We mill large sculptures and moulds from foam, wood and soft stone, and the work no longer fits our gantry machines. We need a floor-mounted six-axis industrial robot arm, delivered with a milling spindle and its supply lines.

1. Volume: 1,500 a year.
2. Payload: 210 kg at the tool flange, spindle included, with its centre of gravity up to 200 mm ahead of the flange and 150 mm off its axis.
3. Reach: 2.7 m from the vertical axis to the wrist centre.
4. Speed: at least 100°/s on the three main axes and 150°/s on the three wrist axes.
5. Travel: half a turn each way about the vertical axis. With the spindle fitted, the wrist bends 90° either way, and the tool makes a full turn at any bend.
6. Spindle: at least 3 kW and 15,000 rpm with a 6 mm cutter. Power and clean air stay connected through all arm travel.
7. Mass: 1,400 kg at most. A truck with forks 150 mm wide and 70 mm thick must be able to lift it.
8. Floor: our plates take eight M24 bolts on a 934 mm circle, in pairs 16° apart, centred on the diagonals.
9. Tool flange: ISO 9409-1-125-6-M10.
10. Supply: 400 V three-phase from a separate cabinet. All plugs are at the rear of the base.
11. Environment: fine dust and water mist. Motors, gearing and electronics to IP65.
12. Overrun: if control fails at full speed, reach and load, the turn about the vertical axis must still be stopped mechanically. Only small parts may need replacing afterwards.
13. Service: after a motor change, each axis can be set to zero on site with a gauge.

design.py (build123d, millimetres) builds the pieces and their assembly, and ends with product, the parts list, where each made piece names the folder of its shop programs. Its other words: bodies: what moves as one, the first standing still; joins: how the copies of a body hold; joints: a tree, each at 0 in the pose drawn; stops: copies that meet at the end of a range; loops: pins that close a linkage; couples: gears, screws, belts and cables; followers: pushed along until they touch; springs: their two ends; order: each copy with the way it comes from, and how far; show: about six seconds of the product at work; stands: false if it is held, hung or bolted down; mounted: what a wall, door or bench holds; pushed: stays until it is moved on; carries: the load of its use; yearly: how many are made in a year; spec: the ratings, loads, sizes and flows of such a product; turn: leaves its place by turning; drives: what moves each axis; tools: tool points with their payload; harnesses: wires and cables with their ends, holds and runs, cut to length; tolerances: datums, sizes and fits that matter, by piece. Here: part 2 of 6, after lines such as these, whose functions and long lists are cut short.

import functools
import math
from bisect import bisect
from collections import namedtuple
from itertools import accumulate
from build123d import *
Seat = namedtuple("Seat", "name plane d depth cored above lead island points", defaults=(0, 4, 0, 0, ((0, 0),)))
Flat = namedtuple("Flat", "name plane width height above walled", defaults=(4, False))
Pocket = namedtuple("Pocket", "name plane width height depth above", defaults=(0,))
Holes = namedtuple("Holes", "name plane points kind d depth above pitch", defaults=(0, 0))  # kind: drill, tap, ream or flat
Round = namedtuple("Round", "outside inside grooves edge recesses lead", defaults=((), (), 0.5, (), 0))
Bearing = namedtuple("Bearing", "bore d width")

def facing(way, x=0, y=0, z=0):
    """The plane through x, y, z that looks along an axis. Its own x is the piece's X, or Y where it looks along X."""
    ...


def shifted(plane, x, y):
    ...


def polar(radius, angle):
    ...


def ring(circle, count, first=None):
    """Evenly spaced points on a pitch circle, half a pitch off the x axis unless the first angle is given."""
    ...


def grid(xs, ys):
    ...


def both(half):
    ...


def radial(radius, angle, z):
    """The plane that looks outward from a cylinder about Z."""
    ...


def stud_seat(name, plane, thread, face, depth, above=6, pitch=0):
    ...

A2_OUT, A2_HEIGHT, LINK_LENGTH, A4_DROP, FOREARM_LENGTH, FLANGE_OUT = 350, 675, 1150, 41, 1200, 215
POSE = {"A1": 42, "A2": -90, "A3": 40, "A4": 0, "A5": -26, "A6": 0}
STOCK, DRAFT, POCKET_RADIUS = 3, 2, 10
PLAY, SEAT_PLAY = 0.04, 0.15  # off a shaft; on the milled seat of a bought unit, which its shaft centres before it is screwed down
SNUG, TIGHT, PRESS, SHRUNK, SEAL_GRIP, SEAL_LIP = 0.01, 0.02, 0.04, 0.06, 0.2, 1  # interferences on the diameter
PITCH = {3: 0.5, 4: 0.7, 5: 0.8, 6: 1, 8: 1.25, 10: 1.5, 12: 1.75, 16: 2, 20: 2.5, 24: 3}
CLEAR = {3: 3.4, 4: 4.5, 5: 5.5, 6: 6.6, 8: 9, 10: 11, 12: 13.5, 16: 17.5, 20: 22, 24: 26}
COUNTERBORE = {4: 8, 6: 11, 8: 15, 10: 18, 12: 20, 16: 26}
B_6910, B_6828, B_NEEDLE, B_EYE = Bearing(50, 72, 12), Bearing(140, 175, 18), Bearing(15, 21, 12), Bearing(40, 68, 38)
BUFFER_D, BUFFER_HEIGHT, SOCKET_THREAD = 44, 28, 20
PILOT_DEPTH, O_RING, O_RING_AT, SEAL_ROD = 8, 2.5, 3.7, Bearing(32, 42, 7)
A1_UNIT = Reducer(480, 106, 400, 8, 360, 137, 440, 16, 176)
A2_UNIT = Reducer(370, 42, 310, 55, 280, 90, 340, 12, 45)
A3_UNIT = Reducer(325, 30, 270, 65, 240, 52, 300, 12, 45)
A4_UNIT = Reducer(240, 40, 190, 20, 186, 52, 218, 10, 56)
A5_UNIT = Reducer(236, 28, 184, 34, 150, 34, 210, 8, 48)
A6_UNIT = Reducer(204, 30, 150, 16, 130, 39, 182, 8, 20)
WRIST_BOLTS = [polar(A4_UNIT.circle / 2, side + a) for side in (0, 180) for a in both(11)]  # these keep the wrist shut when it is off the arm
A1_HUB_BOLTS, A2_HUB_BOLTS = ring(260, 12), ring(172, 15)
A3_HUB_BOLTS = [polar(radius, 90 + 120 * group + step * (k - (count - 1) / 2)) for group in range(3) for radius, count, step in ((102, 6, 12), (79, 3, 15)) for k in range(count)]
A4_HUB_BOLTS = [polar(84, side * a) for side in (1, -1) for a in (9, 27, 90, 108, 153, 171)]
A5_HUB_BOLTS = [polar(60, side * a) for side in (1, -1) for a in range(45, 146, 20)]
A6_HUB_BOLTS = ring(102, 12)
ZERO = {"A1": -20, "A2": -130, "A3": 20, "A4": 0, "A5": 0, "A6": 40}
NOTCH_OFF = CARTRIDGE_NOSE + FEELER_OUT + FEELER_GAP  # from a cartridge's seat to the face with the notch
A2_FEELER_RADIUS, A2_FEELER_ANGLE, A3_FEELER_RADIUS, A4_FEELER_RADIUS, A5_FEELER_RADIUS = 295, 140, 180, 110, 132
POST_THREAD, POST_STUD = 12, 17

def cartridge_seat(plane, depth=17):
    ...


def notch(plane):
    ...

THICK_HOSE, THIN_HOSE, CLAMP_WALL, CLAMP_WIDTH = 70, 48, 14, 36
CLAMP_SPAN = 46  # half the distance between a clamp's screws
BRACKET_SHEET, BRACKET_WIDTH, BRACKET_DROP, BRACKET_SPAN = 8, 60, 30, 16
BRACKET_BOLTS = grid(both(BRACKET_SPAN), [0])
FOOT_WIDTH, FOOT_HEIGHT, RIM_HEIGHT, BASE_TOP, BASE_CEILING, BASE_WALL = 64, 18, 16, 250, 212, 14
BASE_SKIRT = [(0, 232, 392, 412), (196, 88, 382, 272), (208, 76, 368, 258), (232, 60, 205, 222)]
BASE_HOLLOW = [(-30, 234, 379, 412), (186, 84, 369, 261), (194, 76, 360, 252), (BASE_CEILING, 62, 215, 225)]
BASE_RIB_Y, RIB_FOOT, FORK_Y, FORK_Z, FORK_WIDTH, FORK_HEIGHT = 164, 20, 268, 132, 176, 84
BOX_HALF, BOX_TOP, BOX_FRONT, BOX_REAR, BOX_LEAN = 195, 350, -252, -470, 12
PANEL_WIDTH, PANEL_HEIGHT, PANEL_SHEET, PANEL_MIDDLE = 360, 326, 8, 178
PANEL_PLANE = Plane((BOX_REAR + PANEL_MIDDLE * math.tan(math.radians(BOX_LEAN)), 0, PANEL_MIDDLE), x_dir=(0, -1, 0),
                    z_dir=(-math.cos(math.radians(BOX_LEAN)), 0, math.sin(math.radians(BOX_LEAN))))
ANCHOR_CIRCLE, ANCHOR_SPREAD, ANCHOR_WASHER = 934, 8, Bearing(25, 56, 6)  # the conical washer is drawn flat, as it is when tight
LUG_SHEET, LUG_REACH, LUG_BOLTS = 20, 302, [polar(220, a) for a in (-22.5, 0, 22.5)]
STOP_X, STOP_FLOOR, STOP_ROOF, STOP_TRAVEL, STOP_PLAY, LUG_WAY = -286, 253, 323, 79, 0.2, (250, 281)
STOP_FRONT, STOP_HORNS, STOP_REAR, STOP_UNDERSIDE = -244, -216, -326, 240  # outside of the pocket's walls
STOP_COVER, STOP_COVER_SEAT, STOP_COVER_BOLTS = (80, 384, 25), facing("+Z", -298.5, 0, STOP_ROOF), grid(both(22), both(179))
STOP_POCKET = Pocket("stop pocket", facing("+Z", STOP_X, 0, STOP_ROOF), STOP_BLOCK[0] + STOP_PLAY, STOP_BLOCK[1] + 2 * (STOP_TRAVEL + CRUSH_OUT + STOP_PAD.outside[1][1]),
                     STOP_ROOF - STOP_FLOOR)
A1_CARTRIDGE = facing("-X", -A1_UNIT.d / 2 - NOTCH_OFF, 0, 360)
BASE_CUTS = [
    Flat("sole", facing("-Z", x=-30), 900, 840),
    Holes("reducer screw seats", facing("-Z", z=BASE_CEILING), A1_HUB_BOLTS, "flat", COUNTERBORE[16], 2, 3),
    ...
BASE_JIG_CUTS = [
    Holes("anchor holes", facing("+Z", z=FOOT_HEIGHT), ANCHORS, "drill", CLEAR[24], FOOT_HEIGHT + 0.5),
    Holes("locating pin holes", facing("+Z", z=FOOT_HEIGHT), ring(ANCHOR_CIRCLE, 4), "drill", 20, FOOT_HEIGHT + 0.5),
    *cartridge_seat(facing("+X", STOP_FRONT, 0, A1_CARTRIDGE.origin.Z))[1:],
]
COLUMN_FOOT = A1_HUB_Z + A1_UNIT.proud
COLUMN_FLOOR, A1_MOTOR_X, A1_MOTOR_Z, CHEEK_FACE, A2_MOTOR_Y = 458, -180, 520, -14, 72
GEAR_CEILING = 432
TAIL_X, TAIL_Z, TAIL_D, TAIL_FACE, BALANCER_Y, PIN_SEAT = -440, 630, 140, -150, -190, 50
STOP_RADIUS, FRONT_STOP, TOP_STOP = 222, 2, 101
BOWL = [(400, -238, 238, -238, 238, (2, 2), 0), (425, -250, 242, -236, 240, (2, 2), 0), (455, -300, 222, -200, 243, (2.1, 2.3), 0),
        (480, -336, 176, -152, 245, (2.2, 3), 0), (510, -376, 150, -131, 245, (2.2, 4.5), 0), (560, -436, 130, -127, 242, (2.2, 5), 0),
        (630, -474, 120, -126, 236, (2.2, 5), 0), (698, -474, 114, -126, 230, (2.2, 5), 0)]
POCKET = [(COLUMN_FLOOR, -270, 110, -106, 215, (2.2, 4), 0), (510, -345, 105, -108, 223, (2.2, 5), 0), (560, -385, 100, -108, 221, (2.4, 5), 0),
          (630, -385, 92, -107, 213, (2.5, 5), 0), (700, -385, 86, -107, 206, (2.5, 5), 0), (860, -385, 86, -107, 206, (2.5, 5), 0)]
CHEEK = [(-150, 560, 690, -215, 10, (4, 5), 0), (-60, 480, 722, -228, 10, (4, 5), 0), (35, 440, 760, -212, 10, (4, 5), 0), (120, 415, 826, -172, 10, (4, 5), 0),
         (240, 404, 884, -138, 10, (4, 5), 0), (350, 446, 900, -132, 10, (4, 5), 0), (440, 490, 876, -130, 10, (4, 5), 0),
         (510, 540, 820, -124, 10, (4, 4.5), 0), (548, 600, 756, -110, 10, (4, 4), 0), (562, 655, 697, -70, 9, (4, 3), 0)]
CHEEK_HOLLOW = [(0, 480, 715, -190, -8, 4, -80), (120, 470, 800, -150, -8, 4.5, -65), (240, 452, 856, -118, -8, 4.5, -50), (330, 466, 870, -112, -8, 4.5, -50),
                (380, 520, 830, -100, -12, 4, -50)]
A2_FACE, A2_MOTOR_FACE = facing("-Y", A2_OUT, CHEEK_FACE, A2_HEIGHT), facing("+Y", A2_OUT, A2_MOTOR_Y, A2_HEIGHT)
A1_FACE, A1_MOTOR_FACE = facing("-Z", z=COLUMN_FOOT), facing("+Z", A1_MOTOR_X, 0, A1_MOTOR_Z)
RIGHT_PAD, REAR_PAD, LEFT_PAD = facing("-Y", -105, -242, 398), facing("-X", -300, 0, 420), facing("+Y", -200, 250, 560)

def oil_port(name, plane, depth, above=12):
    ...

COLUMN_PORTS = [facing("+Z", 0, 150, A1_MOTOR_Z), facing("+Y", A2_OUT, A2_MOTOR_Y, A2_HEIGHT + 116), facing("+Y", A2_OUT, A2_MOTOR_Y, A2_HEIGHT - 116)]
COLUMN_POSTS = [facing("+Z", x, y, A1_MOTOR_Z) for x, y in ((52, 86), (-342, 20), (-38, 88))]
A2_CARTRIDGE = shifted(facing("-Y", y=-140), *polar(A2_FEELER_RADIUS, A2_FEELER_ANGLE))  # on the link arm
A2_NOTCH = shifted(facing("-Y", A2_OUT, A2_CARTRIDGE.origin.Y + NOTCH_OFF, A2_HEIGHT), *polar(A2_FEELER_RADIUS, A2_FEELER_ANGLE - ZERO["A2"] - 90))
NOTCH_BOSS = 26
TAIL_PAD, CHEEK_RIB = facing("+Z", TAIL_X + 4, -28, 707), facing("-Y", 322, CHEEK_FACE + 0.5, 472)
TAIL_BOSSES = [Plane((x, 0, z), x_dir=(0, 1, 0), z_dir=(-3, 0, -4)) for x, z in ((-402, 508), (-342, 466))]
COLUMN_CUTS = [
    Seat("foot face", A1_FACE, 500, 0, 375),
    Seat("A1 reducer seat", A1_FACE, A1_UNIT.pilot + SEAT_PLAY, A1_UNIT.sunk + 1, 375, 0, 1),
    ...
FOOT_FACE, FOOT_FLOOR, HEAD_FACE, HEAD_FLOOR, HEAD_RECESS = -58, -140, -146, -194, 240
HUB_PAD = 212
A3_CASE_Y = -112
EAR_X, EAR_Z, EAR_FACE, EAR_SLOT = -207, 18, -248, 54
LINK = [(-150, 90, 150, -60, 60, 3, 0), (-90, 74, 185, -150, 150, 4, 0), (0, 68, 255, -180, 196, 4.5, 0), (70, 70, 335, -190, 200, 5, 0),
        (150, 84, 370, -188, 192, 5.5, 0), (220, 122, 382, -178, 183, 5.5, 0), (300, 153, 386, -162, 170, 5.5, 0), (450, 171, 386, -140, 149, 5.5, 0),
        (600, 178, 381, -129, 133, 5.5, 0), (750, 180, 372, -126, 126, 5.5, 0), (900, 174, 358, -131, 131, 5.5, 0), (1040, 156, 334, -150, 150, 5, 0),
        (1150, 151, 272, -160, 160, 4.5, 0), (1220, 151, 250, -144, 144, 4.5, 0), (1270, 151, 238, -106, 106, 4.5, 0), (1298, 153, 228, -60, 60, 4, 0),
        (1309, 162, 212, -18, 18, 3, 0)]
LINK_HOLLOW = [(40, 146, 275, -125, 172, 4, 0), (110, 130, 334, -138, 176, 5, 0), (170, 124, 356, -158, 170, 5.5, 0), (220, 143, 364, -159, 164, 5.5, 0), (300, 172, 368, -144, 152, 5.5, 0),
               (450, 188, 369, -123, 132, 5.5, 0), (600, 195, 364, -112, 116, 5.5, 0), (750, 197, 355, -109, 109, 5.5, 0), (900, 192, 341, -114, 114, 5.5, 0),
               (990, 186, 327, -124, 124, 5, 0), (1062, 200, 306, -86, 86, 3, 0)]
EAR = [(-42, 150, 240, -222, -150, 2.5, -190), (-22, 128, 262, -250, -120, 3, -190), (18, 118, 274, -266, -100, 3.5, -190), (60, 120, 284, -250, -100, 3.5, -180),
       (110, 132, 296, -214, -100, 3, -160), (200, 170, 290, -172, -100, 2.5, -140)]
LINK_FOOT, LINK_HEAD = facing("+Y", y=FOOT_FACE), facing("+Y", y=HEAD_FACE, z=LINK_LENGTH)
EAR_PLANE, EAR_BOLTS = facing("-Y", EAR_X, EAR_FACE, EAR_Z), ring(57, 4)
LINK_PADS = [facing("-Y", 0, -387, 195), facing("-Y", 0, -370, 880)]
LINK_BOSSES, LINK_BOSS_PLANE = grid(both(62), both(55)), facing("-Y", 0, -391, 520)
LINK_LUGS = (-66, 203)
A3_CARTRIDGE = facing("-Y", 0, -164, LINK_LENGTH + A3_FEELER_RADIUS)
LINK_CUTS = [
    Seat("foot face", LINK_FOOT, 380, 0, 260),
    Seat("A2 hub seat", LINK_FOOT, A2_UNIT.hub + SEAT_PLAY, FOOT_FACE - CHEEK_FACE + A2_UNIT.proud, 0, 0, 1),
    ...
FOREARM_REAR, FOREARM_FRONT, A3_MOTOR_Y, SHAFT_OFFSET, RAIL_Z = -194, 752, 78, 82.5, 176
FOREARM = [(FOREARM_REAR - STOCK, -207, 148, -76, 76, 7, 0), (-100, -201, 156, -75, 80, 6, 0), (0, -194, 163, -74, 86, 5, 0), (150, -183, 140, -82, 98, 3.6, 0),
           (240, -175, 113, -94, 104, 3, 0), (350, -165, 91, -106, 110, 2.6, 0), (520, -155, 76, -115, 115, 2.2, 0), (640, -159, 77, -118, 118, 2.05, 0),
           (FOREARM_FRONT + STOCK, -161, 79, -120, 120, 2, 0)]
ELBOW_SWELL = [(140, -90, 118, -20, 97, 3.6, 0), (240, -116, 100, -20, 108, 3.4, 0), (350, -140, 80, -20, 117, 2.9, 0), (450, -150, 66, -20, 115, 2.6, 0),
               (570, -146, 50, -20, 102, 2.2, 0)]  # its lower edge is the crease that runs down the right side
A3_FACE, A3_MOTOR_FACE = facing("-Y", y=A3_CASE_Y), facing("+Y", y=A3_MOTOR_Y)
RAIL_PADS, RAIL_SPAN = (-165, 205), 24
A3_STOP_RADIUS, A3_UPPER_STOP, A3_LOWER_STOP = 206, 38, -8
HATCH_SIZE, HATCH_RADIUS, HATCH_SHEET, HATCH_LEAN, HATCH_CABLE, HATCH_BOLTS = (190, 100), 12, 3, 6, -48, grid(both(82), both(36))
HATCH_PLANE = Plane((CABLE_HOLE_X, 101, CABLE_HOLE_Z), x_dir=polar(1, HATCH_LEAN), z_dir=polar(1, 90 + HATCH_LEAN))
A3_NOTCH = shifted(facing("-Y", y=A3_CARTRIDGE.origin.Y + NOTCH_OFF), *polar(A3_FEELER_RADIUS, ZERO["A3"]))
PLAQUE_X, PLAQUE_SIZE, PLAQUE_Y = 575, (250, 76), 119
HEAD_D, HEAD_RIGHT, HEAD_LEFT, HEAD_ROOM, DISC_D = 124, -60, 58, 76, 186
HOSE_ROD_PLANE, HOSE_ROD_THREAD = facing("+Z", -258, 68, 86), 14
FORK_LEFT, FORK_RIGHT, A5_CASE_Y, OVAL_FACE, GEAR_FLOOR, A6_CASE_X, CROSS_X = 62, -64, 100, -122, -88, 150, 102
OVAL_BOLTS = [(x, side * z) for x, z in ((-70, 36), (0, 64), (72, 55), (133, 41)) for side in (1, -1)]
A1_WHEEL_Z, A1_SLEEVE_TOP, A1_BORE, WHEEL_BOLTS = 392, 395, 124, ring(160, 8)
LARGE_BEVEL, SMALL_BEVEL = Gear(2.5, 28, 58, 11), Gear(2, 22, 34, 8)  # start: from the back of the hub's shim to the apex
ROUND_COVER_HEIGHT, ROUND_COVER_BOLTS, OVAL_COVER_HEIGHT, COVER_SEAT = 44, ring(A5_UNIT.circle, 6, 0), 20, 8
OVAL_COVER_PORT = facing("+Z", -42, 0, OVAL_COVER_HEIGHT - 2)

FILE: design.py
OVAL_COVER_CUTS = [
    Flat("joint face", facing("-Z", 28), 270, 170),
    Holes("screws", facing("-Z"), OVAL_BOLTS, "drill", CLEAR[6], 10),
    Holes("counterbores", facing("+Z", z=COVER_SEAT), OVAL_BOLTS, "flat", COUNTERBORE[6], 0, 13),
    *oil_port("oil port", OVAL_COVER_PORT, 0, 5)[:2],
]

# ---------------------------------------------------------------- Tool flange ISO 9409-1-125-6-M10, adapter and spindle
FLANGE_HEIGHT, TOOL_BOLTS, TOOL_PIN, TOOL_PIN_ANGLE = 29, ring(125, 6), [polar(62.5, 0)], 40
TOOL_FLANGE = Round([(196, 20), (160 - PLAY, 9)], [(A6_UNIT.hub, 3), (30, 18), (80, 8)], [(192, 15, 2)], 1)  # spigot 160 h8, bore 80 H7
TOOL_FACE, A6_NOTCH = facing("+Z", z=FLANGE_HEIGHT), radial(TOOL_FLANGE.outside[0][0] / 2, ZERO["A6"] - TOOL_PIN_ANGLE, 10)
TOOL_FLANGE_CUTS = [
    Holes("counterbores", TOOL_FACE, A6_HUB_BOLTS, "flat", COUNTERBORE[8], 10),
    Holes("hub screws", TOOL_FACE, A6_HUB_BOLTS, "drill", CLEAR[8], 26.5),
    Holes("tool threads", TOOL_FACE, TOOL_BOLTS, "tap", 10, 18),
    Holes("locating hole", TOOL_FACE, TOOL_PIN, "ream", 10, 11),
    notch(A6_NOTCH),
]
# The A6 cartridge stands in a holder, which is let into the rim of the reducer's case
HOLDER, HOLDER_BOLTS = (25, 56, 16), grid([0], (-20, -7))
HOLDER_SEAT = facing("+X", TOOL_FLANGE.outside[0][0] / 2 + NOTCH_OFF - HOLDER[2], 0, 29)
A6_CARTRIDGE = facing("+Z", 0, FLANGE_OUT - FLANGE_HEIGHT + A6_NOTCH.origin.Z - A6_CASE_X - HOLDER_SEAT.origin.Z, HOLDER[2])
HOLDER_CUTS = [Holes("screws", facing("+Z", z=HOLDER[2]), HOLDER_BOLTS, "drill", CLEAR[5], HOLDER[2] + 1), *cartridge_seat(A6_CARTRIDGE, HOLDER[2] + 3)[1:]]
ADAPTER_PILOT, ADAPTER_TOP, SADDLE_HEIGHT, SADDLE_FOOT, SADDLE_CHEEK = 5, 22, 24, 12, 40
ADAPTER = Round([(80 - PLAY, ADAPTER_PILOT), (160 - PLAY, ADAPTER_TOP)], [(50, ADAPTER_PILOT + ADAPTER_TOP)], edge=1)
# A flat slip ring with an air channel sits round the spigot and the adapter plate, so that A6 winds up no hose. Its fork bears on the cartridge holder
SLIP_RING, SLIP_RING_SLEEVE, SLIP_RING_RIM, SLIP_RING_CHEEK, SLIP_RING_GAP = Bearing(160, 204, TOOL_FLANGE.outside[1][1] + ADAPTER_TOP - 0.2), 172, 188, 4, 0.1
SLIP_RING_INLET, INLET_BLOCK, INLET_PORTS, INLET_LENGTH = Plane(Pos(90, 78, 3) * Rot(0, 0, -30) * Rot(-125, 0, 0)), (48, 22, 34), both(12), 10
SLIP_RING_OUTLETS, NIPPLE_D, OUTLET_LENGTH = [polar(87, angle) for angle in (0, 45)], 12, 32
SADDLE_BOLTS, SPINDLE_BOLTS = grid(both(64), both(28)), grid(both(30), both(65))
ADAPTER_FACE = facing("+Z", z=ADAPTER_PILOT + ADAPTER_TOP)
ADAPTER_CUTS = [
    Holes("counterbores", ADAPTER_FACE, TOOL_BOLTS, "flat", COUNTERBORE[10], 12),
    Holes("tool screws", ADAPTER_FACE, TOOL_BOLTS, "drill", CLEAR[10], ADAPTER_TOP + 0.5),
    Holes("locating hole", ADAPTER_FACE, TOOL_PIN, "ream", 10.1, ADAPTER_TOP + 0.5),  # the pilot centres the plate, and the dowel only clocks it
    Holes("bracket screws", ADAPTER_FACE, [tuple(Vector(x, y).rotate(Axis.Z, -TOOL_PIN_ANGLE))[:2] for x, y in SADDLE_BOLTS], "tap", 8, 15),
]
SPINDLE_SQUARE, SPINDLE_REAR, SPINDLE_FRONT, SPINDLE_SHIELD, SPINDLE_NOSE = 108, -135, 116, 12, 165
TERMINAL_BOX, EXTENSION_D, EXTENSION_END, CUTTER_SHANK, CUTTER_TIP, CUTTER_D = (72, 110, 32), 11, 255, 25, 330, 6
# The cradle is a dome with a channel across it, which leaves an arched cheek on each side of the spindle.
SADDLE_BLANK, SADDLE_DOME = Round([(196, SADDLE_CHEEK)], edge=1), 36
SADDLE_CUTS = [
    Flat("channel", facing("+Z", z=SADDLE_HEIGHT), SPINDLE_SQUARE + 0.6, 200, SADDLE_CHEEK - SADDLE_HEIGHT + 1),
    Holes("screw seats", facing("+Z", z=SADDLE_FOOT), SADDLE_BOLTS, "flat", COUNTERBORE[8], 0, SADDLE_CHEEK - SADDLE_FOOT),
    Holes("counterbores", facing("-Z"), SPINDLE_BOLTS, "flat", COUNTERBORE[8], 11),
    Holes("screws", facing("-Z"), SPINDLE_BOLTS + SADDLE_BOLTS, "drill", CLEAR[8], SADDLE_HEIGHT + 0.5),
    Holes("slip ring outlets", facing("-Z"), [(x, -y) for x, y in SLIP_RING_OUTLETS], "drill", NIPPLE_D + 0.2, OUTLET_LENGTH),
]
SPINDLE_X = ADAPTER_TOP + SADDLE_HEIGHT + SPINDLE_SQUARE / 2
SPINDLE_CUTS = [Holes("foot", facing("-X", -SPINDLE_SQUARE / 2), SPINDLE_BOLTS, "tap", 8, 15)]
SPINDLE_SOCKET, SPINDLE_AIR = (facing("-Z", (SPINDLE_SQUARE + TERMINAL_BOX[2]) / 2, y, SPINDLE_FRONT - TERMINAL_BOX[1]) for y in (14, -18))
SPINDLE_PORTS = [Holes("socket", SPINDLE_SOCKET, [(0, 0)], "tap", SOCKET_THREAD, 14, 0, 1), Holes("sealing air", SPINDLE_AIR, [(0, 0)], "tap", 14, 18, 0, 1)]
HOSE_ROD, HOSE_ROD_STUD, HOSE_ROD_CLAMP, HOSE_ROD_FLAT = Round([(HOSE_ROD_THREAD, 15), (12, 3), (22, 135)], edge=1), 18, 95, 8
# The rod's shoulder is faced at fitting, so that its flat comes up square when the stud is tight.
HOSE_ROD_CUTS = [Flat("clamp face", facing("+Y", 0, HOSE_ROD_FLAT, HOSE_ROD_CLAMP), 120, 116),
                 Holes("clamp screws", facing("+Y", 0, HOSE_ROD_FLAT, HOSE_ROD_CLAMP), grid([0], both(CLAMP_SPAN)), "tap", 8, 14)]

# ---------------------------------------------------------------- Balancer: X along its rod, from the rear pivot
# Nitrogen at 108 bar, oil filled to 120 bar with the link arm upright. At A2 = -5 the rod is 243 mm out and pulls 34 kN at 168 bar (193 on a fast stroke),
# which takes 6700 of the 10800 N m of weight and payload off the A2 drive
CYLINDER_D, CYLINDER_BORE, ROD_D, TUBE_FROM, TUBE_TO = 76, 60, 32, 72, 375
HEAD_FROM, HEAD_TO, MANIFOLD_FROM, PORT_X, ACCUMULATOR_OFFSET, ACCUMULATOR_D, ACCUMULATOR_LENGTH = 340, 430, 370, 400, 106, 120, 165
ACCUMULATOR_ANGLES = (90, 240)  # the lower one leans outward, clear of the column
EYE_D, EYE_WIDTH, ROD_EYE_D, ROD_EYE_WIDTH, ROD_EYE_NECK, ROD_THREAD = 140, 70, 96, 44, 86, 24
PIVOTS = Vector(A2_OUT, 0, A2_HEIGHT) + Vector(EAR_X, 0, EAR_Z).rotate(Axis.Y, POSE["A2"] + 90) - Vector(TAIL_X, 0, TAIL_Z)
CYLINDER_TUBE = Round([(CYLINDER_D, TUBE_TO - TUBE_FROM)], [(CYLINDER_BORE, TUBE_TO - TUBE_FROM)], edge=1)
PISTON_ROD = Round([(ROD_THREAD, 24), (21, 4), (ROD_D, 388), (21, 4), (ROD_THREAD, 24)], edge=1)
GUIDE_STRIP, PISTON_GUIDES, PISTON_GUIDE, ROD_GUIDE, WIPER = 1.5, (2.5, 21.9), 5.6, 15, Bearing(32, 38, 4)
CUFF_D, CUFF_LENGTH, GLAND_FLANGE, BONDED_18, BONDED_10 = 44, 11, 15, Bearing(18.7, 26, 1.5), Bearing(10.7, 16, 1.5)
PISTON = Round([(CYLINDER_BORE - 0.5, 30)], [(ROD_THREAD, 26), (26, 4)],
               [(CYLINDER_BORE - 8.5, 11.5, 7), *((CYLINDER_BORE - PLAY - 2 * GUIDE_STRIP, z, PISTON_GUIDE) for z in PISTON_GUIDES)])
GLAND = Round([(CYLINDER_BORE + 2 - PLAY, 18), (100, GLAND_FLANGE), (CUFF_D, CUFF_LENGTH)], [(ROD_D + 0.4, 44)], [(CYLINDER_BORE - 2.8, 7, 4)], 1,
              [(SEAL_ROD.d, 4, SEAL_ROD.width + 1), (ROD_D + PLAY + 2 * GUIDE_STRIP, 17, ROD_GUIDE), (WIPER.d, 37, WIPER.width)])
BELLOWS_LENGTH, BELLOWS_FOLDS = PIVOTS.length - ROD_EYE_NECK + CUFF_LENGTH - HEAD_TO - GLAND_FLANGE, 12
GLAND_BOLTS = ring(82, 6, 0)
GLAND_CUTS = [Holes("screws", facing("+Z", z=33), GLAND_BOLTS, "drill", CLEAR[8], 16)]
BREATHER_PORT = facing("+Z", 61, 0, 38)
REAR_EYE_CUTS = [
    Seat("outer face", facing("-Y", y=-EYE_WIDTH / 2), 128, 0, 0, 12),
    Seat("bearing seat", facing("-Y", y=-EYE_WIDTH / 2), B_EYE.d - TIGHT, (EYE_WIDTH + B_EYE.width) / 2, 0, 0, 1),
    Seat("tube socket", facing("+X", TUBE_FROM + 12), CYLINDER_D + 0.1, 12),
    Holes("vent", facing("+X", TUBE_FROM), [(0, 0)], "drill", 6, 18),  # the room behind the piston breathes through the fitting on top
    *stud_seat("breather", BREATHER_PORT, 10, 22, 10, 14, 1),
    Holes("vent mouth", BREATHER_PORT, [(0, 0)], "drill", 5, 38),
]
ROD_EYE_CUTS = [
    Seat("bearing face", facing("-Y", y=2 - ROD_EYE_WIDTH / 2), 78, 0, 0, 3),
    Seat("bearing seat", facing("-Y", y=2 - ROD_EYE_WIDTH / 2), B_EYE.d - TIGHT, ROD_EYE_WIDTH - 1.5, 0, 0, 1),
    Seat("shoulder", facing("-X", -ROD_EYE_NECK), 56, 0),
    Holes("rod thread", facing("-X", -ROD_EYE_NECK), [(0, 0)], "tap", ROD_THREAD, 32, 0, 2),
]
ACCUMULATOR_PORTS = [facing("-X", MANIFOLD_FROM, *polar(ACCUMULATOR_OFFSET, angle)) for angle in ACCUMULATOR_ANGLES]
GALLERY_MOUTHS = [Plane((PORT_X, *polar(ACCUMULATOR_OFFSET + 27, angle)), x_dir=(1, 0, 0), z_dir=(0, *polar(1, angle))) for angle in ACCUMULATOR_ANGLES]
GAUGE_PORT, VALVE_PORT, GLAND_FACE = facing("-Y", PORT_X, -25, 68), facing("-Y", PORT_X - 4, -50, 0), facing("+X", HEAD_TO)
CYLINDER_HEAD_CUTS = [
    Seat("gland face", GLAND_FACE, 108, 0, 52),
    Seat("gland bore", GLAND_FACE, CYLINDER_BORE + 2, HEAD_TO - TUBE_TO + 1, 0, 0, 1),
    Holes("gland screws", GLAND_FACE, GLAND_BOLTS, "tap", 8, 17),
    Seat("tube socket", facing("-X", HEAD_FROM), CYLINDER_D + 0.1, TUBE_TO - HEAD_FROM, 0, 1),
    *[cut for port in ACCUMULATOR_PORTS for cut in (Holes("port face", port, [(0, 0)], "flat", 36, 0, 4), Holes("accumulator port", port, [(0, 0)], "tap", 18, 15, 0, 1.5),
                                                    Holes("oil way", port, [(0, 0)], "drill", 8, 35))],
    *[cut for port in (GAUGE_PORT, VALVE_PORT) for cut in (Holes("port face", port, [(0, 0)], "flat", 22, 0, 5), Holes("port", port, [(0, 0)], "tap", 10, 10, 0, 1),
                                                           Holes("oil way", port, [(0, 0)], "drill", 5, 25))],
    *[cut for mouth in GALLERY_MOUTHS for cut in (Holes("gallery plug", mouth, [(0, 0)], "tap", 10, 12, 1, 1), Holes("gallery", mouth, [(0, 0)], "drill", 9, 106))],
]
REAR_PIN = Round([(PIN_SEAT + SHRUNK, 52), (56, TAIL_FACE - BALANCER_Y - B_EYE.width / 2), (B_EYE.bore - TIGHT, B_EYE.width - 0.5)], edge=1)
PIN_BOLTS = grid([0], both(11))
REAR_PIN_CUTS = [Holes("cover screws", facing("+Z", z=sum(length for _, length in REAR_PIN.outside)), PIN_BOLTS, "tap", 8, 20)]
EYE_COVER = Round([(50, 17), (124, 6)], edge=1)
EYE_COVER_CUTS = [Holes("screws", facing("+Z", z=23), PIN_BOLTS, "drill", CLEAR[8], 23.5)]
FRONT_PIN = Round([(74, 8), (B_EYE.bore - TIGHT, 110)], edge=1)
FRONT_PIN_CUTS = [Holes("screws", facing("-Z"), EAR_BOLTS, "drill", CLEAR[6], 9)]

# ---------------------------------------------------------------- Connector panel and resolver board
BOARD_SIZE, BOARD_AT, BOARD_THICKNESS, STANDOFF, COVER_SIZE, WINDOW_SIZE = (150, 100), (40, -54), 1.6, 12, (216, 170), (180, 130)
COVER_SHEET, STANDOFF_STUD, GASKET_SIZE, GASKET_RADIUS, GASKET, GASKET_RECESS = 8, 4, (199, 149), 25, 2, 1.4
BOARD_BOX_DEPTH, BOARD_BOX_WALL, BOARD_BOX_FLANGE, BOARD_BOX_BOLTS = 120, 6, (226, 156), grid(both(106), both(50))
BOX_GROMMET, HATCH_GROMMET = Bearing(17, 28, BOARD_BOX_WALL), Bearing(12, 42, HATCH_SHEET)  # bundle, hole and wall; the plugs pass the hole
BOARD_BOX_CUTS = [
    Flat("joint face", facing("-Z"), BOARD_BOX_FLANGE[0] + 10, BOARD_BOX_FLANGE[1] + 10),
    Holes("screws", facing("-Z"), BOARD_BOX_BOLTS, "drill", CLEAR[5], BOARD_BOX_WALL + 1),
    Seat("grommet hole", facing("+Z", z=BOARD_BOX_DEPTH), BOX_GROMMET.d, BOARD_BOX_WALL + 1, 0, 0),
]
BOARD_BOLTS, COVER_BOLTS = grid(both(69), both(44)) + grid(both(20), [0]), grid(both(100), both(77))
MOTOR_SOCKET_AT, DATA_SOCKET_AT, SPINDLE_SOCKET_AT, AIR_AT, EARTH_AT = (-108, 66), (75, 85), (120, 85), (-45, 85), (-115, -95)
BLANK_AT, BLANK_SIZE, BLANK_SHEET, BLANK_WINDOW, BLANK_BOLTS = (18, 94), (46, 76), 3, (28, 44), grid([0], both(30))  # a plate over a spare socket's place
MOTOR_SOCKET_BOLTS, MOTOR_SOCKET_WINDOW = grid(both(16), both(65)), (36, 113)  # Han 24 B bulkhead housing
RESOLVER_CORES = {"{}_EXC+": "white", "{}_EXC-": "brown", "{}_SIN+": "green", "{}_SIN-": "yellow", "{}_COS+": "grey", "{}_COS-": "pink", "{}_TEMP": "red", "GND": "blue",
                  "SCREEN": "black"}
PANEL_FACE = facing("+Z", z=PANEL_SHEET)
PANEL_CUTS = [
    Flat("gasket recess", facing("+Z", *BOARD_AT, PANEL_SHEET - GASKET_RECESS), GASKET_SIZE[0] + 1, GASKET_SIZE[1] + 1, GASKET_RECESS, True),
    Holes("cover and box screws", PANEL_FACE, [(BOARD_AT[0] + x, BOARD_AT[1] + y) for x, y in COVER_BOLTS + BOARD_BOX_BOLTS], "tap", 5, 10),
    Holes("socket screws", PANEL_FACE, [(MOTOR_SOCKET_AT[0] + x, MOTOR_SOCKET_AT[1] + y) for x, y in MOTOR_SOCKET_BOLTS], "tap", 4, 10),
    Holes("blanking plate screws", shifted(PANEL_FACE, *BLANK_AT), BLANK_BOLTS, "tap", 4, 10),
    Holes("spindle socket", PANEL_FACE, [SPINDLE_SOCKET_AT], "tap", SOCKET_THREAD, 10.2, 0, 1),
    Holes("data socket and air union", PANEL_FACE, [DATA_SOCKET_AT, AIR_AT], "tap", 14, 10.2, 0, 1),
    Holes("earth stud", PANEL_FACE, [EARTH_AT], "tap", 8, 10.6),
]
COVER_INSIDE = facing("+Z", z=COVER_SHEET)
BOARD_COVER_CUTS = [Holes("standoffs", COVER_INSIDE, BOARD_BOLTS, "tap", 3, STANDOFF_STUD + 0.5), Holes("screws", COVER_INSIDE, COVER_BOLTS, "drill", CLEAR[5], COVER_SHEET + 0.5)]
NUT_HEIGHT, STUD_COLLAR, RING_TERMINAL = 6.8, 5, 1

# ---------------------------------------------------------------- Hose pack
LONG_REACH, INNER_REACH, SHORT_REACH, BRACKET_END, BRACKET_HEEL, BEND_RADIUS, CLAMP_FOOT = 240, 122, 140, 60, 13, 9, 12
RAIL_SHEET, RAIL_HALF, SPINE_HALF = 8, 58, 38
# The tool hose turns forward through a ring on a slider, which rides on a strip of the rail between two shoulders. The spring pushes it to the rear, and so draws the hose in.
TRACK_Y, TRACK_END, TRACK_HALF, HOSE_STROKE, SLIDER, SLIDER_PLAY = 190, -152, 35, 280, (112, 44, 20), 0.2
TRACK_ROOT, TRACK_SLOT, RAIL_REAR = TRACK_END + SLIDER[1] + HOSE_STROKE, 26, -192
WING_X, WING_END, WING_FLAP, WING_BEND, LOOP_LEAN = RAIL_REAR + RAIL_HALF, 320, 76, 72, 20  # the wing's end is bent down, behind the A3 motor
GUIDE_X, GUIDE_Y, INTERFACE_X, INTERFACE_Y = 300, 170, 20, 318
RAIL_OUTLINE = [(RAIL_REAR, -SPINE_HALF, 12), (190, -SPINE_HALF, 30), (228, -114, 10), (500, -120, 15), (500, -76, 15), (350, -60, 30), (250, 20, 40), (250, GUIDE_Y - 90, 20),
                (GUIDE_X + 20, GUIDE_Y - 60, 10), (GUIDE_X + 20, GUIDE_Y + 62, 10), (TRACK_ROOT, TRACK_Y + TRACK_HALF + TRACK_SLOT, 4), (TRACK_ROOT, TRACK_Y + TRACK_HALF),
                (TRACK_END, TRACK_Y + TRACK_HALF), (TRACK_END, TRACK_Y + TRACK_HALF + TRACK_SLOT), (46, TRACK_Y + TRACK_HALF + TRACK_SLOT, 8), (46, INTERFACE_Y + 56, 8),
                (-4, INTERFACE_Y + 56, 8), (-24, WING_END - 20, 15), (WING_X + RAIL_HALF, WING_END - 20, 10), (WING_X + RAIL_HALF, WING_END), (RAIL_REAR, WING_END)]
RAIL_TOP, RAIL_TIE = RAIL_Z + RAIL_SHEET, (30, 100)
RAIL_WINDOW = [(TRACK_END, TRACK_Y - TRACK_HALF), (TRACK_END, TRACK_Y - TRACK_HALF - TRACK_SLOT), (TRACK_END + 40, SPINE_HALF, 20), (RAIL_TIE[0] - 20, SPINE_HALF, 20),
               *((RAIL_TIE[0] + x, RAIL_TIE[1] + 26, 10) for x in both(20)), (RAIL_TIE[0] + 20, SPINE_HALF, 20), (TRACK_ROOT, SPINE_HALF, 20), (TRACK_ROOT, TRACK_Y - TRACK_HALF)]
RAIL_TIE_HOLES = [(RAIL_TIE[0], RAIL_TIE[1] + y) for y in both(11)]
# The supply ends at an angle plate over the A3 motor, so that a worn tool hose is changed alone. The filter of the sealing air stands on its coupling.
INTERFACE_WIDTH, INTERFACE_HEIGHT, INTERFACE_BOLTS, COUPLING_OUT, FILTER_D, FILTER_LENGTH = 112, 112, grid(both(40), [0]), 42, 36, 110
INTERFACE_FOOT = Plane((INTERFACE_X, INTERFACE_Y, RAIL_TOP), x_dir=(0, -1, 0), z_dir=(0, 0, 1))
INTERFACE_SOCKET, INTERFACE_AIR, INTERFACE_SPARES = (facing("+Y", x, BRACKET_DROP, z) for x, z in ((24, 52), (-30, 52), (0, 91)))
INTERFACE_CUTS = [Holes("foot screws", facing("+Z", z=BRACKET_SHEET), INTERFACE_BOLTS, "drill", CLEAR[8], BRACKET_SHEET + 0.5),
                  Holes("spindle socket", INTERFACE_SOCKET, [(0, 0)], "tap", SOCKET_THREAD, 10.2, 0, 1), Holes("air coupling", INTERFACE_AIR, [(0, 0)], "tap", 14, 10.2, 0, 1),
                  Holes("spare places", INTERFACE_SPARES, grid((-32, 0, 32), [0]), "drill", 16, BRACKET_SHEET + 0.5)]
# A clamp stands on its plane, with its screws along x and its hose along y.
CABLE_CLAMP_SEAT, SUPPLY_CLAMP_SEAT = facing("-Z", 286, -92, RAIL_Z), facing("-Z", 436, -100, RAIL_Z)
WING_TURN = Pos(WING_X, WING_END, RAIL_Z - BEND_RADIUS) * Rot(-WING_BEND, 0, 0) * Pos(0, 0, BEND_RADIUS + RAIL_SHEET)
LOOP_CLAMP_SEAT = Plane(WING_TURN * Pos(0, WING_FLAP / 2) * Rot(0, 0, -LOOP_LEAN))
COLLAR_SEAT = Plane((TRACK_END + SLIDER[1] / 2, TRACK_Y, RAIL_TOP + SLIDER_PLAY), x_dir=(0, 1, 0), z_dir=(0, 0, 1))
GUIDE_SEAT = Plane((GUIDE_X, GUIDE_Y, RAIL_TOP), x_dir=(0, 1, 0), z_dir=(0, 0, 1))
CLAMP_BOLTS = grid(both(CLAMP_SPAN), [0])
RAIL_CUTS = [*[Holes("clamp screws", seat, CLAMP_BOLTS, "tap", 8, 11) for seat in (CABLE_CLAMP_SEAT, SUPPLY_CLAMP_SEAT, LOOP_CLAMP_SEAT, GUIDE_SEAT)],
             Holes("interface plate screws", INTERFACE_FOOT, INTERFACE_BOLTS, "tap", 8, 11)]
SPRING_D, SPRING_WIRE, SPRING_TURNS, SPRING_BUSH, BUSH_BORE = 70, 4, 22, 78, 64
SLIDER_CUTS = [Flat("channel", facing("+Z", z=-RAIL_SHEET - 2 * SLIDER_PLAY), 2 * (TRACK_HALF + SLIDER_PLAY), 80, RAIL_SHEET + 1),
               Holes("collar screws", Plane.XY, CLAMP_BOLTS, "tap", 8, SLIDER[2] + 3)]
TIE_POST = Round([(POST_THREAD, POST_STUD - 3), (9.5, 3), (20, 130)])
TIE_POST_CUTS = [Holes("tie holes", facing("+X", 10, 0, POST_STUD), grid([0], (25, 55, 85, 115)), "drill", 8, 21)]


def clamp_seat(reach):
    """Where a clamp stands on a bracket's long leg."""
    return Plane((0, BRACKET_DROP, reach), x_dir=(0, 0, 1), z_dir=(0, 1, 0))


def bracket_cuts(*reaches):
    return [Holes("foot screws", facing("+Z", z=BRACKET_SHEET), BRACKET_BOLTS, "drill", CLEAR[8], BRACKET_SHEET + 0.5),
            *(Holes("clamp screws", clamp_seat(reach), CLAMP_BOLTS, "tap", 8, 11) for reach in reaches)]


THIN_MIDDLE, THICK_MIDDLE = (0, 0, THIN_HOSE / 2 + CLAMP_WALL), (0, 0, THICK_HOSE / 2 + CLAMP_WALL)
SPRING_ENDS = [-COLLAR_SEAT.y_dir, Vector(1, 0, 0)]
SPRING_WAY = [COLLAR_SEAT.from_local_coords(THICK_MIDDLE), Vector(-20, 185, 248), Vector(90, 177, 252), Vector(195, 171, 246), GUIDE_SEAT.from_local_coords(THICK_MIDDLE)]

# ---------------------------------------------------------------- Holes in the bought units
STUB_D, STUB_END, KEY_INSET, SOCKET_MOUTH = 20, 52, 1.5, {23: (30, 0, 18), 40: (42, 0, 27)}
A5_INPUT_Y, A6_INPUT_X = LARGE_BEVEL.start - 24, CROSS_X + SMALL_BEVEL.start / 2
HOLLOW = {A1_UNIT: A1_BORE, A4_UNIT: 40, A5_UNIT: STUB_D + 2}
HUB_FACES = {A4_UNIT: facing("+Z", z=A4_UNIT.proud), A5_UNIT: facing("-Z", z=HEAD_LEFT - 4 - A5_CASE_Y)}
A1_INPUT_CUTS = [Holes("wheel screws", facing("-Z", z=COLUMN_FOOT - A1_SLEEVE_TOP), WHEEL_BOLTS, "tap", 6, 14)]
HUB_CUTS = {
    "A1": [Holes("hub screws", facing("+Z", z=A1_UNIT.proud), A1_HUB_BOLTS, "tap", 16, 29)],
    "A2": [Holes("hub screws", facing("+Z", z=A2_UNIT.proud), A2_HUB_BOLTS, "tap", 16, 30)],
    "A3": [Holes("hub screws", facing("+Z", z=A3_UNIT.proud), A3_HUB_BOLTS, "tap", 12, 22)],
    "A4": [Holes("hub screws", facing("+Z", z=A4_UNIT.proud), A4_HUB_BOLTS, "tap", 10, 11.5)],
    "A5": [Holes("hub screws", facing("+Z", z=A5_UNIT.proud), A5_HUB_BOLTS, "drill", CLEAR[10], 82)],
    "A6": [Holes("hub screws", facing("+Z", z=A6_UNIT.proud), A6_HUB_BOLTS, "tap", 8, 17)],
}
A1_DRAIN = radial(A1_UNIT.d / 2 - 4, -90, 74)
CASE_CUTS = {
    "A1": [notch(radial(A1_UNIT.d / 2, 180 - ZERO["A1"], COLUMN_FOOT - A1_CARTRIDGE.origin.Z)), *oil_port("drain", A1_DRAIN, 58, 5),
           Holes("lug screws", facing("+Z", z=A1_UNIT.flange), LUG_BOLTS, "tap", 20, 30)],
    "A2": [], "A3": [],
    "A4": [notch(facing("+Z", 0, A4_FEELER_RADIUS, A4_UNIT.flange)), Holes("closing screws", facing("-Z"), WRIST_BOLTS, "tap", 8, 16)],
    "A5": [Holes("cover screws", facing("+Z", z=A5_UNIT.flange), ROUND_COVER_BOLTS, "tap", 6, 13)],
    "A6": [Flat("holder seat", HOLDER_SEAT, HOLDER[0] + PLAY, 70), Holes("holder screws", HOLDER_SEAT, HOLDER_BOLTS, "tap", 5, 11)],
}
CASE_SEAT = {"A1": 46, "A2": 29, "A3": 17, "A4": 29, "A5": 19, "A6": 17}


# ================================================================ Modelling features
UP_PULL_X = Plane((0, 0, 0), x_dir=(0, 0, 1), z_dir=(1, 0, 0))
UP_PULL_Y = Plane((0, 0, 0), x_dir=(0, 0, 1), z_dir=(0, 1, 0))
CUT, STRETCH = Mode.SUBTRACT, 10

def cross_section(x, y0, y1, z0, z1, fullness, mid, slope, spans=14):
    """The outline across X at x: y0 to y1 wide at height mid, z0 to z1 high. Fullness 2 is an ellipse, 6 nearly square. Both halves lean in by slope."""
    y, half, edges = (y0 + y1) / 2, (y1 - y0) / 2, []
    for high, power in zip((z1 - mid, z0 - mid), fullness):
        lean = min(slope * abs(high), 0.6 * half) * min(power - 2, 1)
        turns = [k * math.pi / 200 for k in range(201)]
        rise = [abs(math.sin(t)) ** (2 / power) if 0 < k < 200 else 0 for k, t in enumerate(turns)]
        fine = [(y + (half - lean * r) * math.copysign(abs(math.cos(t)) ** (2 / power), math.cos(t)), mid + high * r) for t, r in zip(turns, rise)]
        run = [0, *accumulate(math.hypot((b[0] - a[0]) / half, (b[1] - a[1]) / high) for a, b in zip(fine, fine[1:]))]
        spots = [(bisect(run, s := run[-1] * k / spans) - 1, s) for k in range(1, spans)]
        inner = [[a + (b - a) * (s - run[i]) / (run[i + 1] - run[i]) for a, b in zip(fine[i], fine[i + 1])] for i, s in spots]
        ways = [Vector(0, -lean, way * high) * (run[-1] / spans) for way in (1, -1)]
        edges.append(Edge.make_spline([Vector(x, *p) for p in (fine[0], *inner, fine[-1])], ways, parameters=list(range(spans + 1)), scale=False))
    return Wire(edges)


def even(rows):
    """Rows at even steps, on curves that pass through the given ones and never overshoot them."""
    flat = [(*r[:5], *(r[5] if isinstance(r[5], tuple) else (r[5], r[5])), r[6]) for r in rows]
    steps = [math.hypot(b[0] - a[0], max(abs(v - u) for u, v in zip(a[1:5], b[1:5]))) for a, b in zip(flat, flat[1:])]
    rates = [[(v - u) / h for u, v in zip(a, b)] for a, b, h in zip(flat, flat[1:], steps)]
    slopes = [rates[0], *([2 * p * q / (p + q) if p * q > 0 else 0 for p, q in zip(a, b)] for a, b in zip(rates, rates[1:])), rates[-1]]
    out, count = [], STRETCH * max(round(sum(steps) / 200), 1) + 1
    for i in range(count):
        s, k = i * sum(steps) / (count - 1), 0
        while k < len(steps) - 1 and s > steps[k]:
            s, k = s - steps[k], k + 1
        t, h = s / steps[k], steps[k]
        r = [(1 + 2 * t) * (1 - t) ** 2 * a + t * (1 - t) ** 2 * h * p + t * t * (3 - 2 * t) * b + t * t * (t - 1) * h * q
             for a, b, p, q in zip(flat[k], flat[k + 1], slopes[k], slopes[k + 1])]
        out.append((*r[:5], (r[5], r[6]), r[7]))
    return out


def sculpt(rows, plane=Plane.XY, mode=Mode.ADD):
    """Lofts a flowing body along the plane's x through rows; its pattern is drawn along the plane's normal."""
    wires = [plane * cross_section(*row, math.tan(math.radians(DRAFT))) for row in even(rows)]
    stretches = [Shell.make_loft(wires[k:k + STRETCH + 1]) for k in range(0, len(wires) - 1, STRETCH)]
    add(Solid(Shell([Face(wires[0]), *(face for stretch in stretches for face in stretch.faces()), Face(wires[-1])])), mode=mode)


def outline(plane, corners):
    """A sketch through corners (x, y) or (x, y, radius)."""
    with BuildSketch(plane) as sketch:
        with BuildLine():
            Polyline([c[:2] for c in corners], close=True)
        make_face()
        for x, y, radius in (c for c in corners if len(c) == 3):
            fillet(sketch.vertices().sort_by_distance((x, y, 0))[0], radius)
    return sketch.sketch


def discs(plane, d, points=((0, 0),)):
    with BuildSketch(plane) as sketch:
        with Locations(*points):
            Circle(d / 2)
    return sketch.sketch


def oblong(plane, width, height, radius=0, at=(0, 0)):
    with BuildSketch(plane) as sketch:
        with Locations(at):
            RectangleRounded(width, height, radius) if radius else Rectangle(width, height)
    return sketch.sketch


def hexagon(plane, flats):
    with BuildSketch(plane) as sketch:
        RegularPolygon(flats / 2, 6, major_radius=False)
    return sketch.sketch


def spin(profile, plane=Plane.XY, mode=Mode.ADD, start=0, angle=360):
    """Revolves a profile of (radius, height) or (radius, height, fillet) about the plane's normal."""
    axis = Axis(plane.origin, plane.z_dir)
    out = plane.x_dir.rotate(Axis((0, 0, 0), plane.z_dir), start)
    revolve(outline(Plane(plane.origin, x_dir=out, z_dir=out.cross(plane.z_dir)), profile), axis, angle, mode=mode)


def rod(d, start, end, plane=Plane.XY, mode=Mode.ADD, points=((0, 0),)):
    """Extrudes circles from one height over the plane to another."""
    extrude(discs(plane.offset(start), d, points), end - start, dir=plane.z_dir, mode=mode)


def slab(width, height, start, end, plane=Plane.XY, mode=Mode.ADD, radius=0, at=(0, 0)):
    extrude(oblong(plane.offset(start), width, height, radius, at), end - start, dir=plane.z_dir, mode=mode)


def boss(plane, d, length, stock=STOCK, flare=6):
    """A cast boss that ends on a plane, with stock for facing, and widens toward its root."""
    spin([(0, stock), (d / 2, stock, 2), (d / 2 + length * math.tan(math.radians(flare)), -length), (0, -length)], plane)


def pad(plane, width, height, length, radius=10):
    """An oblong cast pad with stock for facing."""
    loft([oblong(plane.offset(STOCK), width, height, radius), oblong(plane.offset(-length), width + length / 4, height + length / 4, radius + length / 8)])


def ear(plane, angle, length, thickness, d=26, spread=8):
    """A cast ear under a plane, with stock for facing; it widens toward its root, which lies at an angle."""
    turned_plane = Plane(plane.offset(STOCK).location * Rot(0, 0, angle))
    extrude(outline(turned_plane, [(-d / 2, -d / 2, d / 2 - 1), (length, -d / 2 - spread), (length, d / 2 + spread), (-d / 2, d / 2, d / 2 - 1)]), thickness + STOCK, dir=-plane.z_dir)


def drill_point(d):
    return d / 2 / math.tan(math.radians(70))


def pilot_of(holes):
    """Diameter and depth of the drill that goes before a tap or reamer."""
    pitch = holes.pitch or PITCH.get(holes.d)
    if holes.kind == "tap":
        return round(holes.d - pitch + 0.01, 1), holes.depth + 2 * pitch
    return (holes.d - 0.3, holes.depth + 1) if holes.kind == "ream" else (holes.d, holes.depth)


def cut_profile(cut):
    """The half section of what a seat or hole takes away."""
    r = cut.d / 2
    if isinstance(cut, Seat):
        inner = cut.island / 2
        mouth = [(r, -cut.lead), (r + cut.lead, 0)] if cut.lead else [(r, cut.above)]
        return [(inner, -cut.depth), (r, -cut.depth), *mouth, (inner, mouth[-1][1])]
    d, depth = pilot_of(cut)
    under = [(d / 2, -cut.depth), (d / 2, -depth)] if d < cut.d else []
    return [(0, cut.above), (r, cut.above), (r, -cut.depth), *under, (0, -depth - (0 if cut.kind == "flat" else drill_point(d)))]


def removed_by(cut):
    """The solids that a face, pocket, seat or set of holes takes away."""
    if isinstance(cut, (Flat, Pocket)):
        depth, radius = (cut.depth, POCKET_RADIUS) if isinstance(cut, Pocket) else (0, 25 if cut.walled else 0)
        return [Solid.extrude(oblong(cut.plane.offset(-depth), cut.width, cut.height, radius).face(), cut.plane.z_dir * (depth + cut.above))]
    tool = Solid.revolve(outline(Plane.XZ, cut_profile(cut)).face(), 360, Axis.Z)
    return [cut.plane.location * Pos(x, y) * tool for x, y in cut.points]


def machine(cuts):
    """Takes faces, seats and holes from the part being built."""
    if cuts:
        add([tool for cut in cuts for tool in removed_by(cut)], mode=CUT)


def threads_of(cuts):
    """The tapped holes among cuts, as product lists them."""
    return [{"male": False, "d": c.d, "pitch": c.pitch or PITCH[c.d], "from": c.plane.from_local_coords((x, y, 0)), "to": c.plane.from_local_coords((x, y, -c.depth))}
            for c in cuts if isinstance(c, Holes) and c.kind == "tap" for x, y in c.points]


# ================================================================ Castings: the skin, the cores that hollow it, and the machined piece
def skirt_outline(z, corner, side, front):
    with BuildSketch(Plane.XY.offset(z)) as sketch:
        with BuildLine():
            for way in (1, -1):
                ThreePointArc((way * corner, -side), (way * front, 0), (way * corner, side))
                Line((-corner, way * side), (corner, way * side))
        make_face()
        fillet(sketch.vertices(), 30)
    return sketch.sketch


def box_outline(z):
    rear, front = BOX_REAR + z * math.tan(math.radians(BOX_LEAN)) + 2, BOX_FRONT + (BOX_TOP - z) / 30
    return oblong(Plane.XY.offset(z), front - rear, 2 * (BOX_HALF - z / 30), 8, ((front + rear) / 2, 0))


@functools.cache
def base_skin():
    with BuildPart() as skin:
        (out, half), r = polar(ANCHOR_CIRCLE / 2, ANCHOR_SPREAD), FOOT_WIDTH / 2
        side = [(out - 4 * r, -half - r), (out + r, -half - r, r)]
        for k in range(4):  # feet: a thin tab round each pair of anchor bolts
            tab = outline(Plane.XY.offset(-STOCK).rotated((0, 0, 45 + 90 * k)), side + [(x, -y, *radius) for x, y, *radius in side[::-1]])
            extrude(tab, FOOT_HEIGHT + STOCK, dir=(0, 0, 1), taper=3)
        loft([skirt_outline(-STOCK, 244, 398, 420), skirt_outline(RIM_HEIGHT, 242, 396, 418)])  # rim
        loft([skirt_outline(*row) for row in BASE_SKIRT], ruled=True)
        boss(facing("+Z", z=BASE_TOP), 392, 40)
        loft([box_outline(z) for z in (-STOCK, BOX_TOP)])  # connection box
        slab(PANEL_WIDTH + 2, PANEL_HEIGHT + 2, -12, STOCK, PANEL_PLANE, radius=9)
        lintel = Plane.XY.offset(LUG_WAY[1])  # the front wall of the stop's pocket follows the reducer's case
        extrude(oblong(lintel, 60, STOP_COVER[1], 8, (STOP_HORNS - 30, 0)) - discs(lintel, -2 * STOP_FRONT), BOX_TOP - LUG_WAY[1], dir=(0, 0, 1))
        slab(*STOP_COVER[:2], STOP_UNDERSIDE - STOP_ROOF, STOCK, STOP_COVER_SEAT, radius=6)  # its floor and end walls
        ear(A1_CARTRIDGE, 90, 16, STOP_FRONT - A1_CARTRIDGE.origin.X, 24, 4)
    return skin.part


@functools.cache
def base_core():
    with BuildPart() as core:
        loft([skirt_outline(*row) for row in BASE_HOLLOW], ruled=True)
        for y in both(BASE_RIB_Y):  # two ribs carry the reducer
            slab(900, BASE_WALL, RIB_FOOT, BASE_TOP, mode=CUT, at=(0, y))
        for y in both(FORK_Y):  # fork tunnels
            slab(FORK_WIDTH, FORK_HEIGHT, -345, 345, Plane.YZ, radius=16, at=(y + math.copysign(14, y), FORK_Z))
        rod(114, 200, BASE_TOP + 30)  # cable way
        loft([oblong(PANEL_PLANE.offset(25), 316, 272, 20, (0, -5)), oblong(Plane((-272, 0, 182), x_dir=(0, -1, 0), z_dir=(-1, 0, 0)), 326, 300, 20)])
        slab(300, 225, -448, -200, Plane.YZ, radius=20, at=(0, 88))  # the box opens into the middle
        walls = [(-260, STOP_UNDERSIDE), (STOP_REAR, STOP_UNDERSIDE, 13), (STOP_REAR, 296), (-352, 310), (-352, BOX_TOP), (-260, BOX_TOP)]
        extrude(outline(Plane.XZ, walls), BOX_HALF, both=True, mode=CUT)  # round the stop
        slab(40, 2 * BOX_HALF, *LUG_WAY, at=(STOP_FRONT - 1, 0))
        slab(STOP_POCKET.width - 2 * STOCK, STOP_POCKET.height - 2 * STOCK, STOP_FLOOR + STOCK, BOX_TOP + 1, radius=POCKET_RADIUS, at=(STOP_X, 0))
    return core.part


def make_base_frame():
    with BuildPart() as base:
        add(base_skin())
        add(base_core(), mode=CUT)
        machine(BASE_CUTS + BASE_JIG_CUTS)
    return base.part


@functools.cache
def column_skin():
    with BuildPart() as skin:
        sculpt(BOWL, UP_PULL_Y)
        spin([(0, COLUMN_FOOT - STOCK), (240, COLUMN_FOOT - STOCK), (240, 416, 8), (226, 432), (0, 432)])  # foot ring
        sculpt(CHEEK, Plane.XZ)
        boss(A2_FACE, 376, 30)
        spin([(196, -30), (222, -30), (252, -14, 12), (250, 54, 18), (196, 54, 6)], A2_FACE, start=FRONT_STOP, angle=TOP_STOP - FRONT_STOP)  # buffer ridge
        tail = facing("-Y", TAIL_X, 0, TAIL_Z)
        spin([(0, -84), (TAIL_D / 2 - 1, -84, 22), (TAIL_D / 2 + 3, 0), (TAIL_D / 2 - 2, 132), (58, 140), (57, STOCK - TAIL_FACE), (0, STOCK - TAIL_FACE)], tail)
        pad(TAIL_PAD.offset(-STOCK), 44, 176, 16, 6)
        pad(CHEEK_RIB, 16, 50, 15, 6)
        for plane in TAIL_BOSSES:
            boss(plane, 26, 30, 0, 10)
        boss(A2_NOTCH, NOTCH_BOSS, 18, flare=20)
        for plane in (RIGHT_PAD, REAR_PAD, LEFT_PAD):
            pad(plane, 54, 24, 70 if plane is REAR_PAD else 50, 10)
    return skin.part


@functools.cache
def column_core():
    with BuildPart() as core:
        sculpt(POCKET, UP_PULL_Y)
        slab(200, 204, -80, STOCK, A1_MOTOR_FACE, CUT, 26)  # the motor's pedestal
        spin([(0, 440), (110, 440), (76, 470), (0, 470)], mode=CUT)
        spin([(0, 340), (192, 340), (190, GEAR_CEILING - 2, 22), (64, GEAR_CEILING - 2), (64, 480), (0, 480)])  # gear room
        spin([(0, -132), (42, -132), (42, -68), (85, -36), (85, 20), (0, 20)], A1_MOTOR_FACE)  # room for the A1 pinion
        extrude(outline(facing("-Y", y=-60), [(-375, 575, 20), (-335, 505, 20), (-290, 505, 10), (-280, 545, 10), (-60, 545, 25), (-20, 640, 25), (-345, 640, 20)]), 90, dir=(0, -1, 0))  # right window
        slab(150, 90, 120, 265, facing("+Y"), radius=35, at=(-20, -600))  # left window
        spin([(0, -90), (46, -90, 15), (46, 60, 15), (0, 60)], facing("+Y", TAIL_X + 12, 0, TAIL_Z))  # the tail is hollow
        slab(132, 64, TAIL_X, -365, Plane.YZ, radius=15, at=(-4, TAIL_Z))
        sculpt(CHEEK_HOLLOW, Plane.XZ)
        for post in COLUMN_POSTS:
            spin([(0, STOCK), (16, STOCK), (30, -70), (0, -70)], post, CUT)
        spin([(0, STOCK), (17, STOCK), (28, -70), (0, -70)], COLUMN_PORTS[0], CUT)
        spin([(0, 0), (192, 0), (190, -38), (174, -50), (174, -84), (158, -100), (158, -170), (0, -170)], A2_FACE, CUT)  # the wall round the A2 reducer
    return core.part


@functools.cache
def cheek_core():
    with BuildPart() as core:
        wall = CHEEK_FACE - A2_MOTOR_Y - STOCK
        spin([(0, 30), (151, 30), (152, STOCK), (150, -60, 4), (85, -60), (85, wall), (136, wall), (140, -150), (138, -175), (0, -175)], A2_FACE)
    return core.part


def make_column():
    with BuildPart() as column:
        add(column_skin())
        add([column_core(), cheek_core()], mode=CUT)
        machine(COLUMN_CUTS)
    return column.part


@functools.cache
def link_skin():
    with BuildPart() as skin:
        sculpt(LINK, UP_PULL_X)
        spin([(0, STOCK), (185, STOCK), (185, -45, 30), (166, -86, 8), (0, -86)], LINK_FOOT)
        spin([(0, STOCK), (163, STOCK), (163, -20, 4), (140, -40), (0, -40)], LINK_HEAD)
        sculpt(EAR, UP_PULL_X)
        for angle in LINK_LUGS:  # these meet the column's buffers
            spin([(170, 62), (190, 62), (190, 26), (226, 26, 4), (226, 75, 15), (170, 125)], facing("-Y"), start=angle - 7, angle=14)
        pad(facing("+Y", -11, -119, LINK_LENGTH - A3_STOP_RADIUS), 50, 32, 59, 12)  # meets the forearm's buffers
        for plane in LINK_PADS:
            pad(plane, 120, 36, 24)
        for x, y in LINK_BOSSES:
            boss(shifted(LINK_BOSS_PLANE, x, y), 26, 32, 0, 8)
        ear(A2_CARTRIDGE.offset(32), -8, 75, 28, 44, 26)  # lug and nose round the A2 cartridge
        spin([(0, -15), (15, -15, 2), (21, 5), (0, 5)], A2_CARTRIDGE)
        ear(A3_CARTRIDGE, -90, 28, 14)
    return skin.part


@functools.cache
def link_core():
    with BuildPart() as core:
        sculpt(LINK_HOLLOW, UP_PULL_X)
        spin([(0, 0), (HUB_PAD / 2, 0, 10), (HUB_PAD / 2 + 40, -20), (0, -20)], facing("-Y", y=FOOT_FLOOR), CUT)  # keeps the floor level under all the hub screws
        spin([(0, 0), (210, 0, 10), (214, 260), (0, 260)], facing("-Y", 15, FOOT_FLOOR, -104))  # the arch at its foot
        spin([(0, 20), (136, 20), (135, -43, 4), (0, -43)], LINK_FOOT)
        spin([(0, 20), (116, 20), (116, -15, 4), (0, -15)], LINK_HEAD)
        spin([(0, 0), (HEAD_RECESS / 2, 0, 6), (HEAD_RECESS / 2 + 6, 160), (0, 160)], facing("-Y", 0, HEAD_FLOOR, LINK_LENGTH))
    return core.part


@functools.cache
def ear_core():
    with BuildPart() as core:
        extrude(outline(facing("-Y", EAR_X, BALANCER_Y, EAR_Z), [(54, -75), (54, 50, 40), (36, 112, 20), (-90, 120), (-90, -75)]), EAR_SLOT / 2, both=True)
    return core.part


def make_link_arm():
    with BuildPart() as link:
        add(link_skin())
        add(link_core(), mode=CUT)
        add(ear_core(), mode=CUT)
        machine(LINK_CUTS)
    return link.part


@functools.cache
def forearm_skin():
    with BuildPart() as skin:
        sculpt(FOREARM, Plane.XZ)
        sculpt(ELBOW_SWELL, Plane.XZ)
        spin([(0, STOCK), (165, STOCK), (168, -70, 30), (150, -105), (0, -105)], A3_FACE)
        boss(A3_MOTOR_FACE, 250, 30, flare=15)
        pad(HATCH_PLANE.offset(-STOCK), HATCH_SIZE[0] + 2, HATCH_SIZE[1] + 2, 10, 13)
        for x in RAIL_PADS:
            pad(facing("+Z", x, 0, RAIL_Z), 40, 76, 40 if x < 0 else 75, 8)
        top = A3_CASE_Y - A3_NOTCH.origin.Y + STOCK
        spin([(150, -70), (195, -60), (229, -15, 20), (228, top, 10), (170, top, 2), (169, -4), (150, -4)], A3_FACE,
             start=A3_LOWER_STOP, angle=A3_UPPER_STOP - A3_LOWER_STOP)  # buffer block
        for side, y in zip(("-Y", "+Y"), both(PLAQUE_Y)):  # raised name fields
            pad(facing(side, PLAQUE_X, y, -A4_DROP).offset(-STOCK), *PLAQUE_SIZE, 18, 8)
    return skin.part
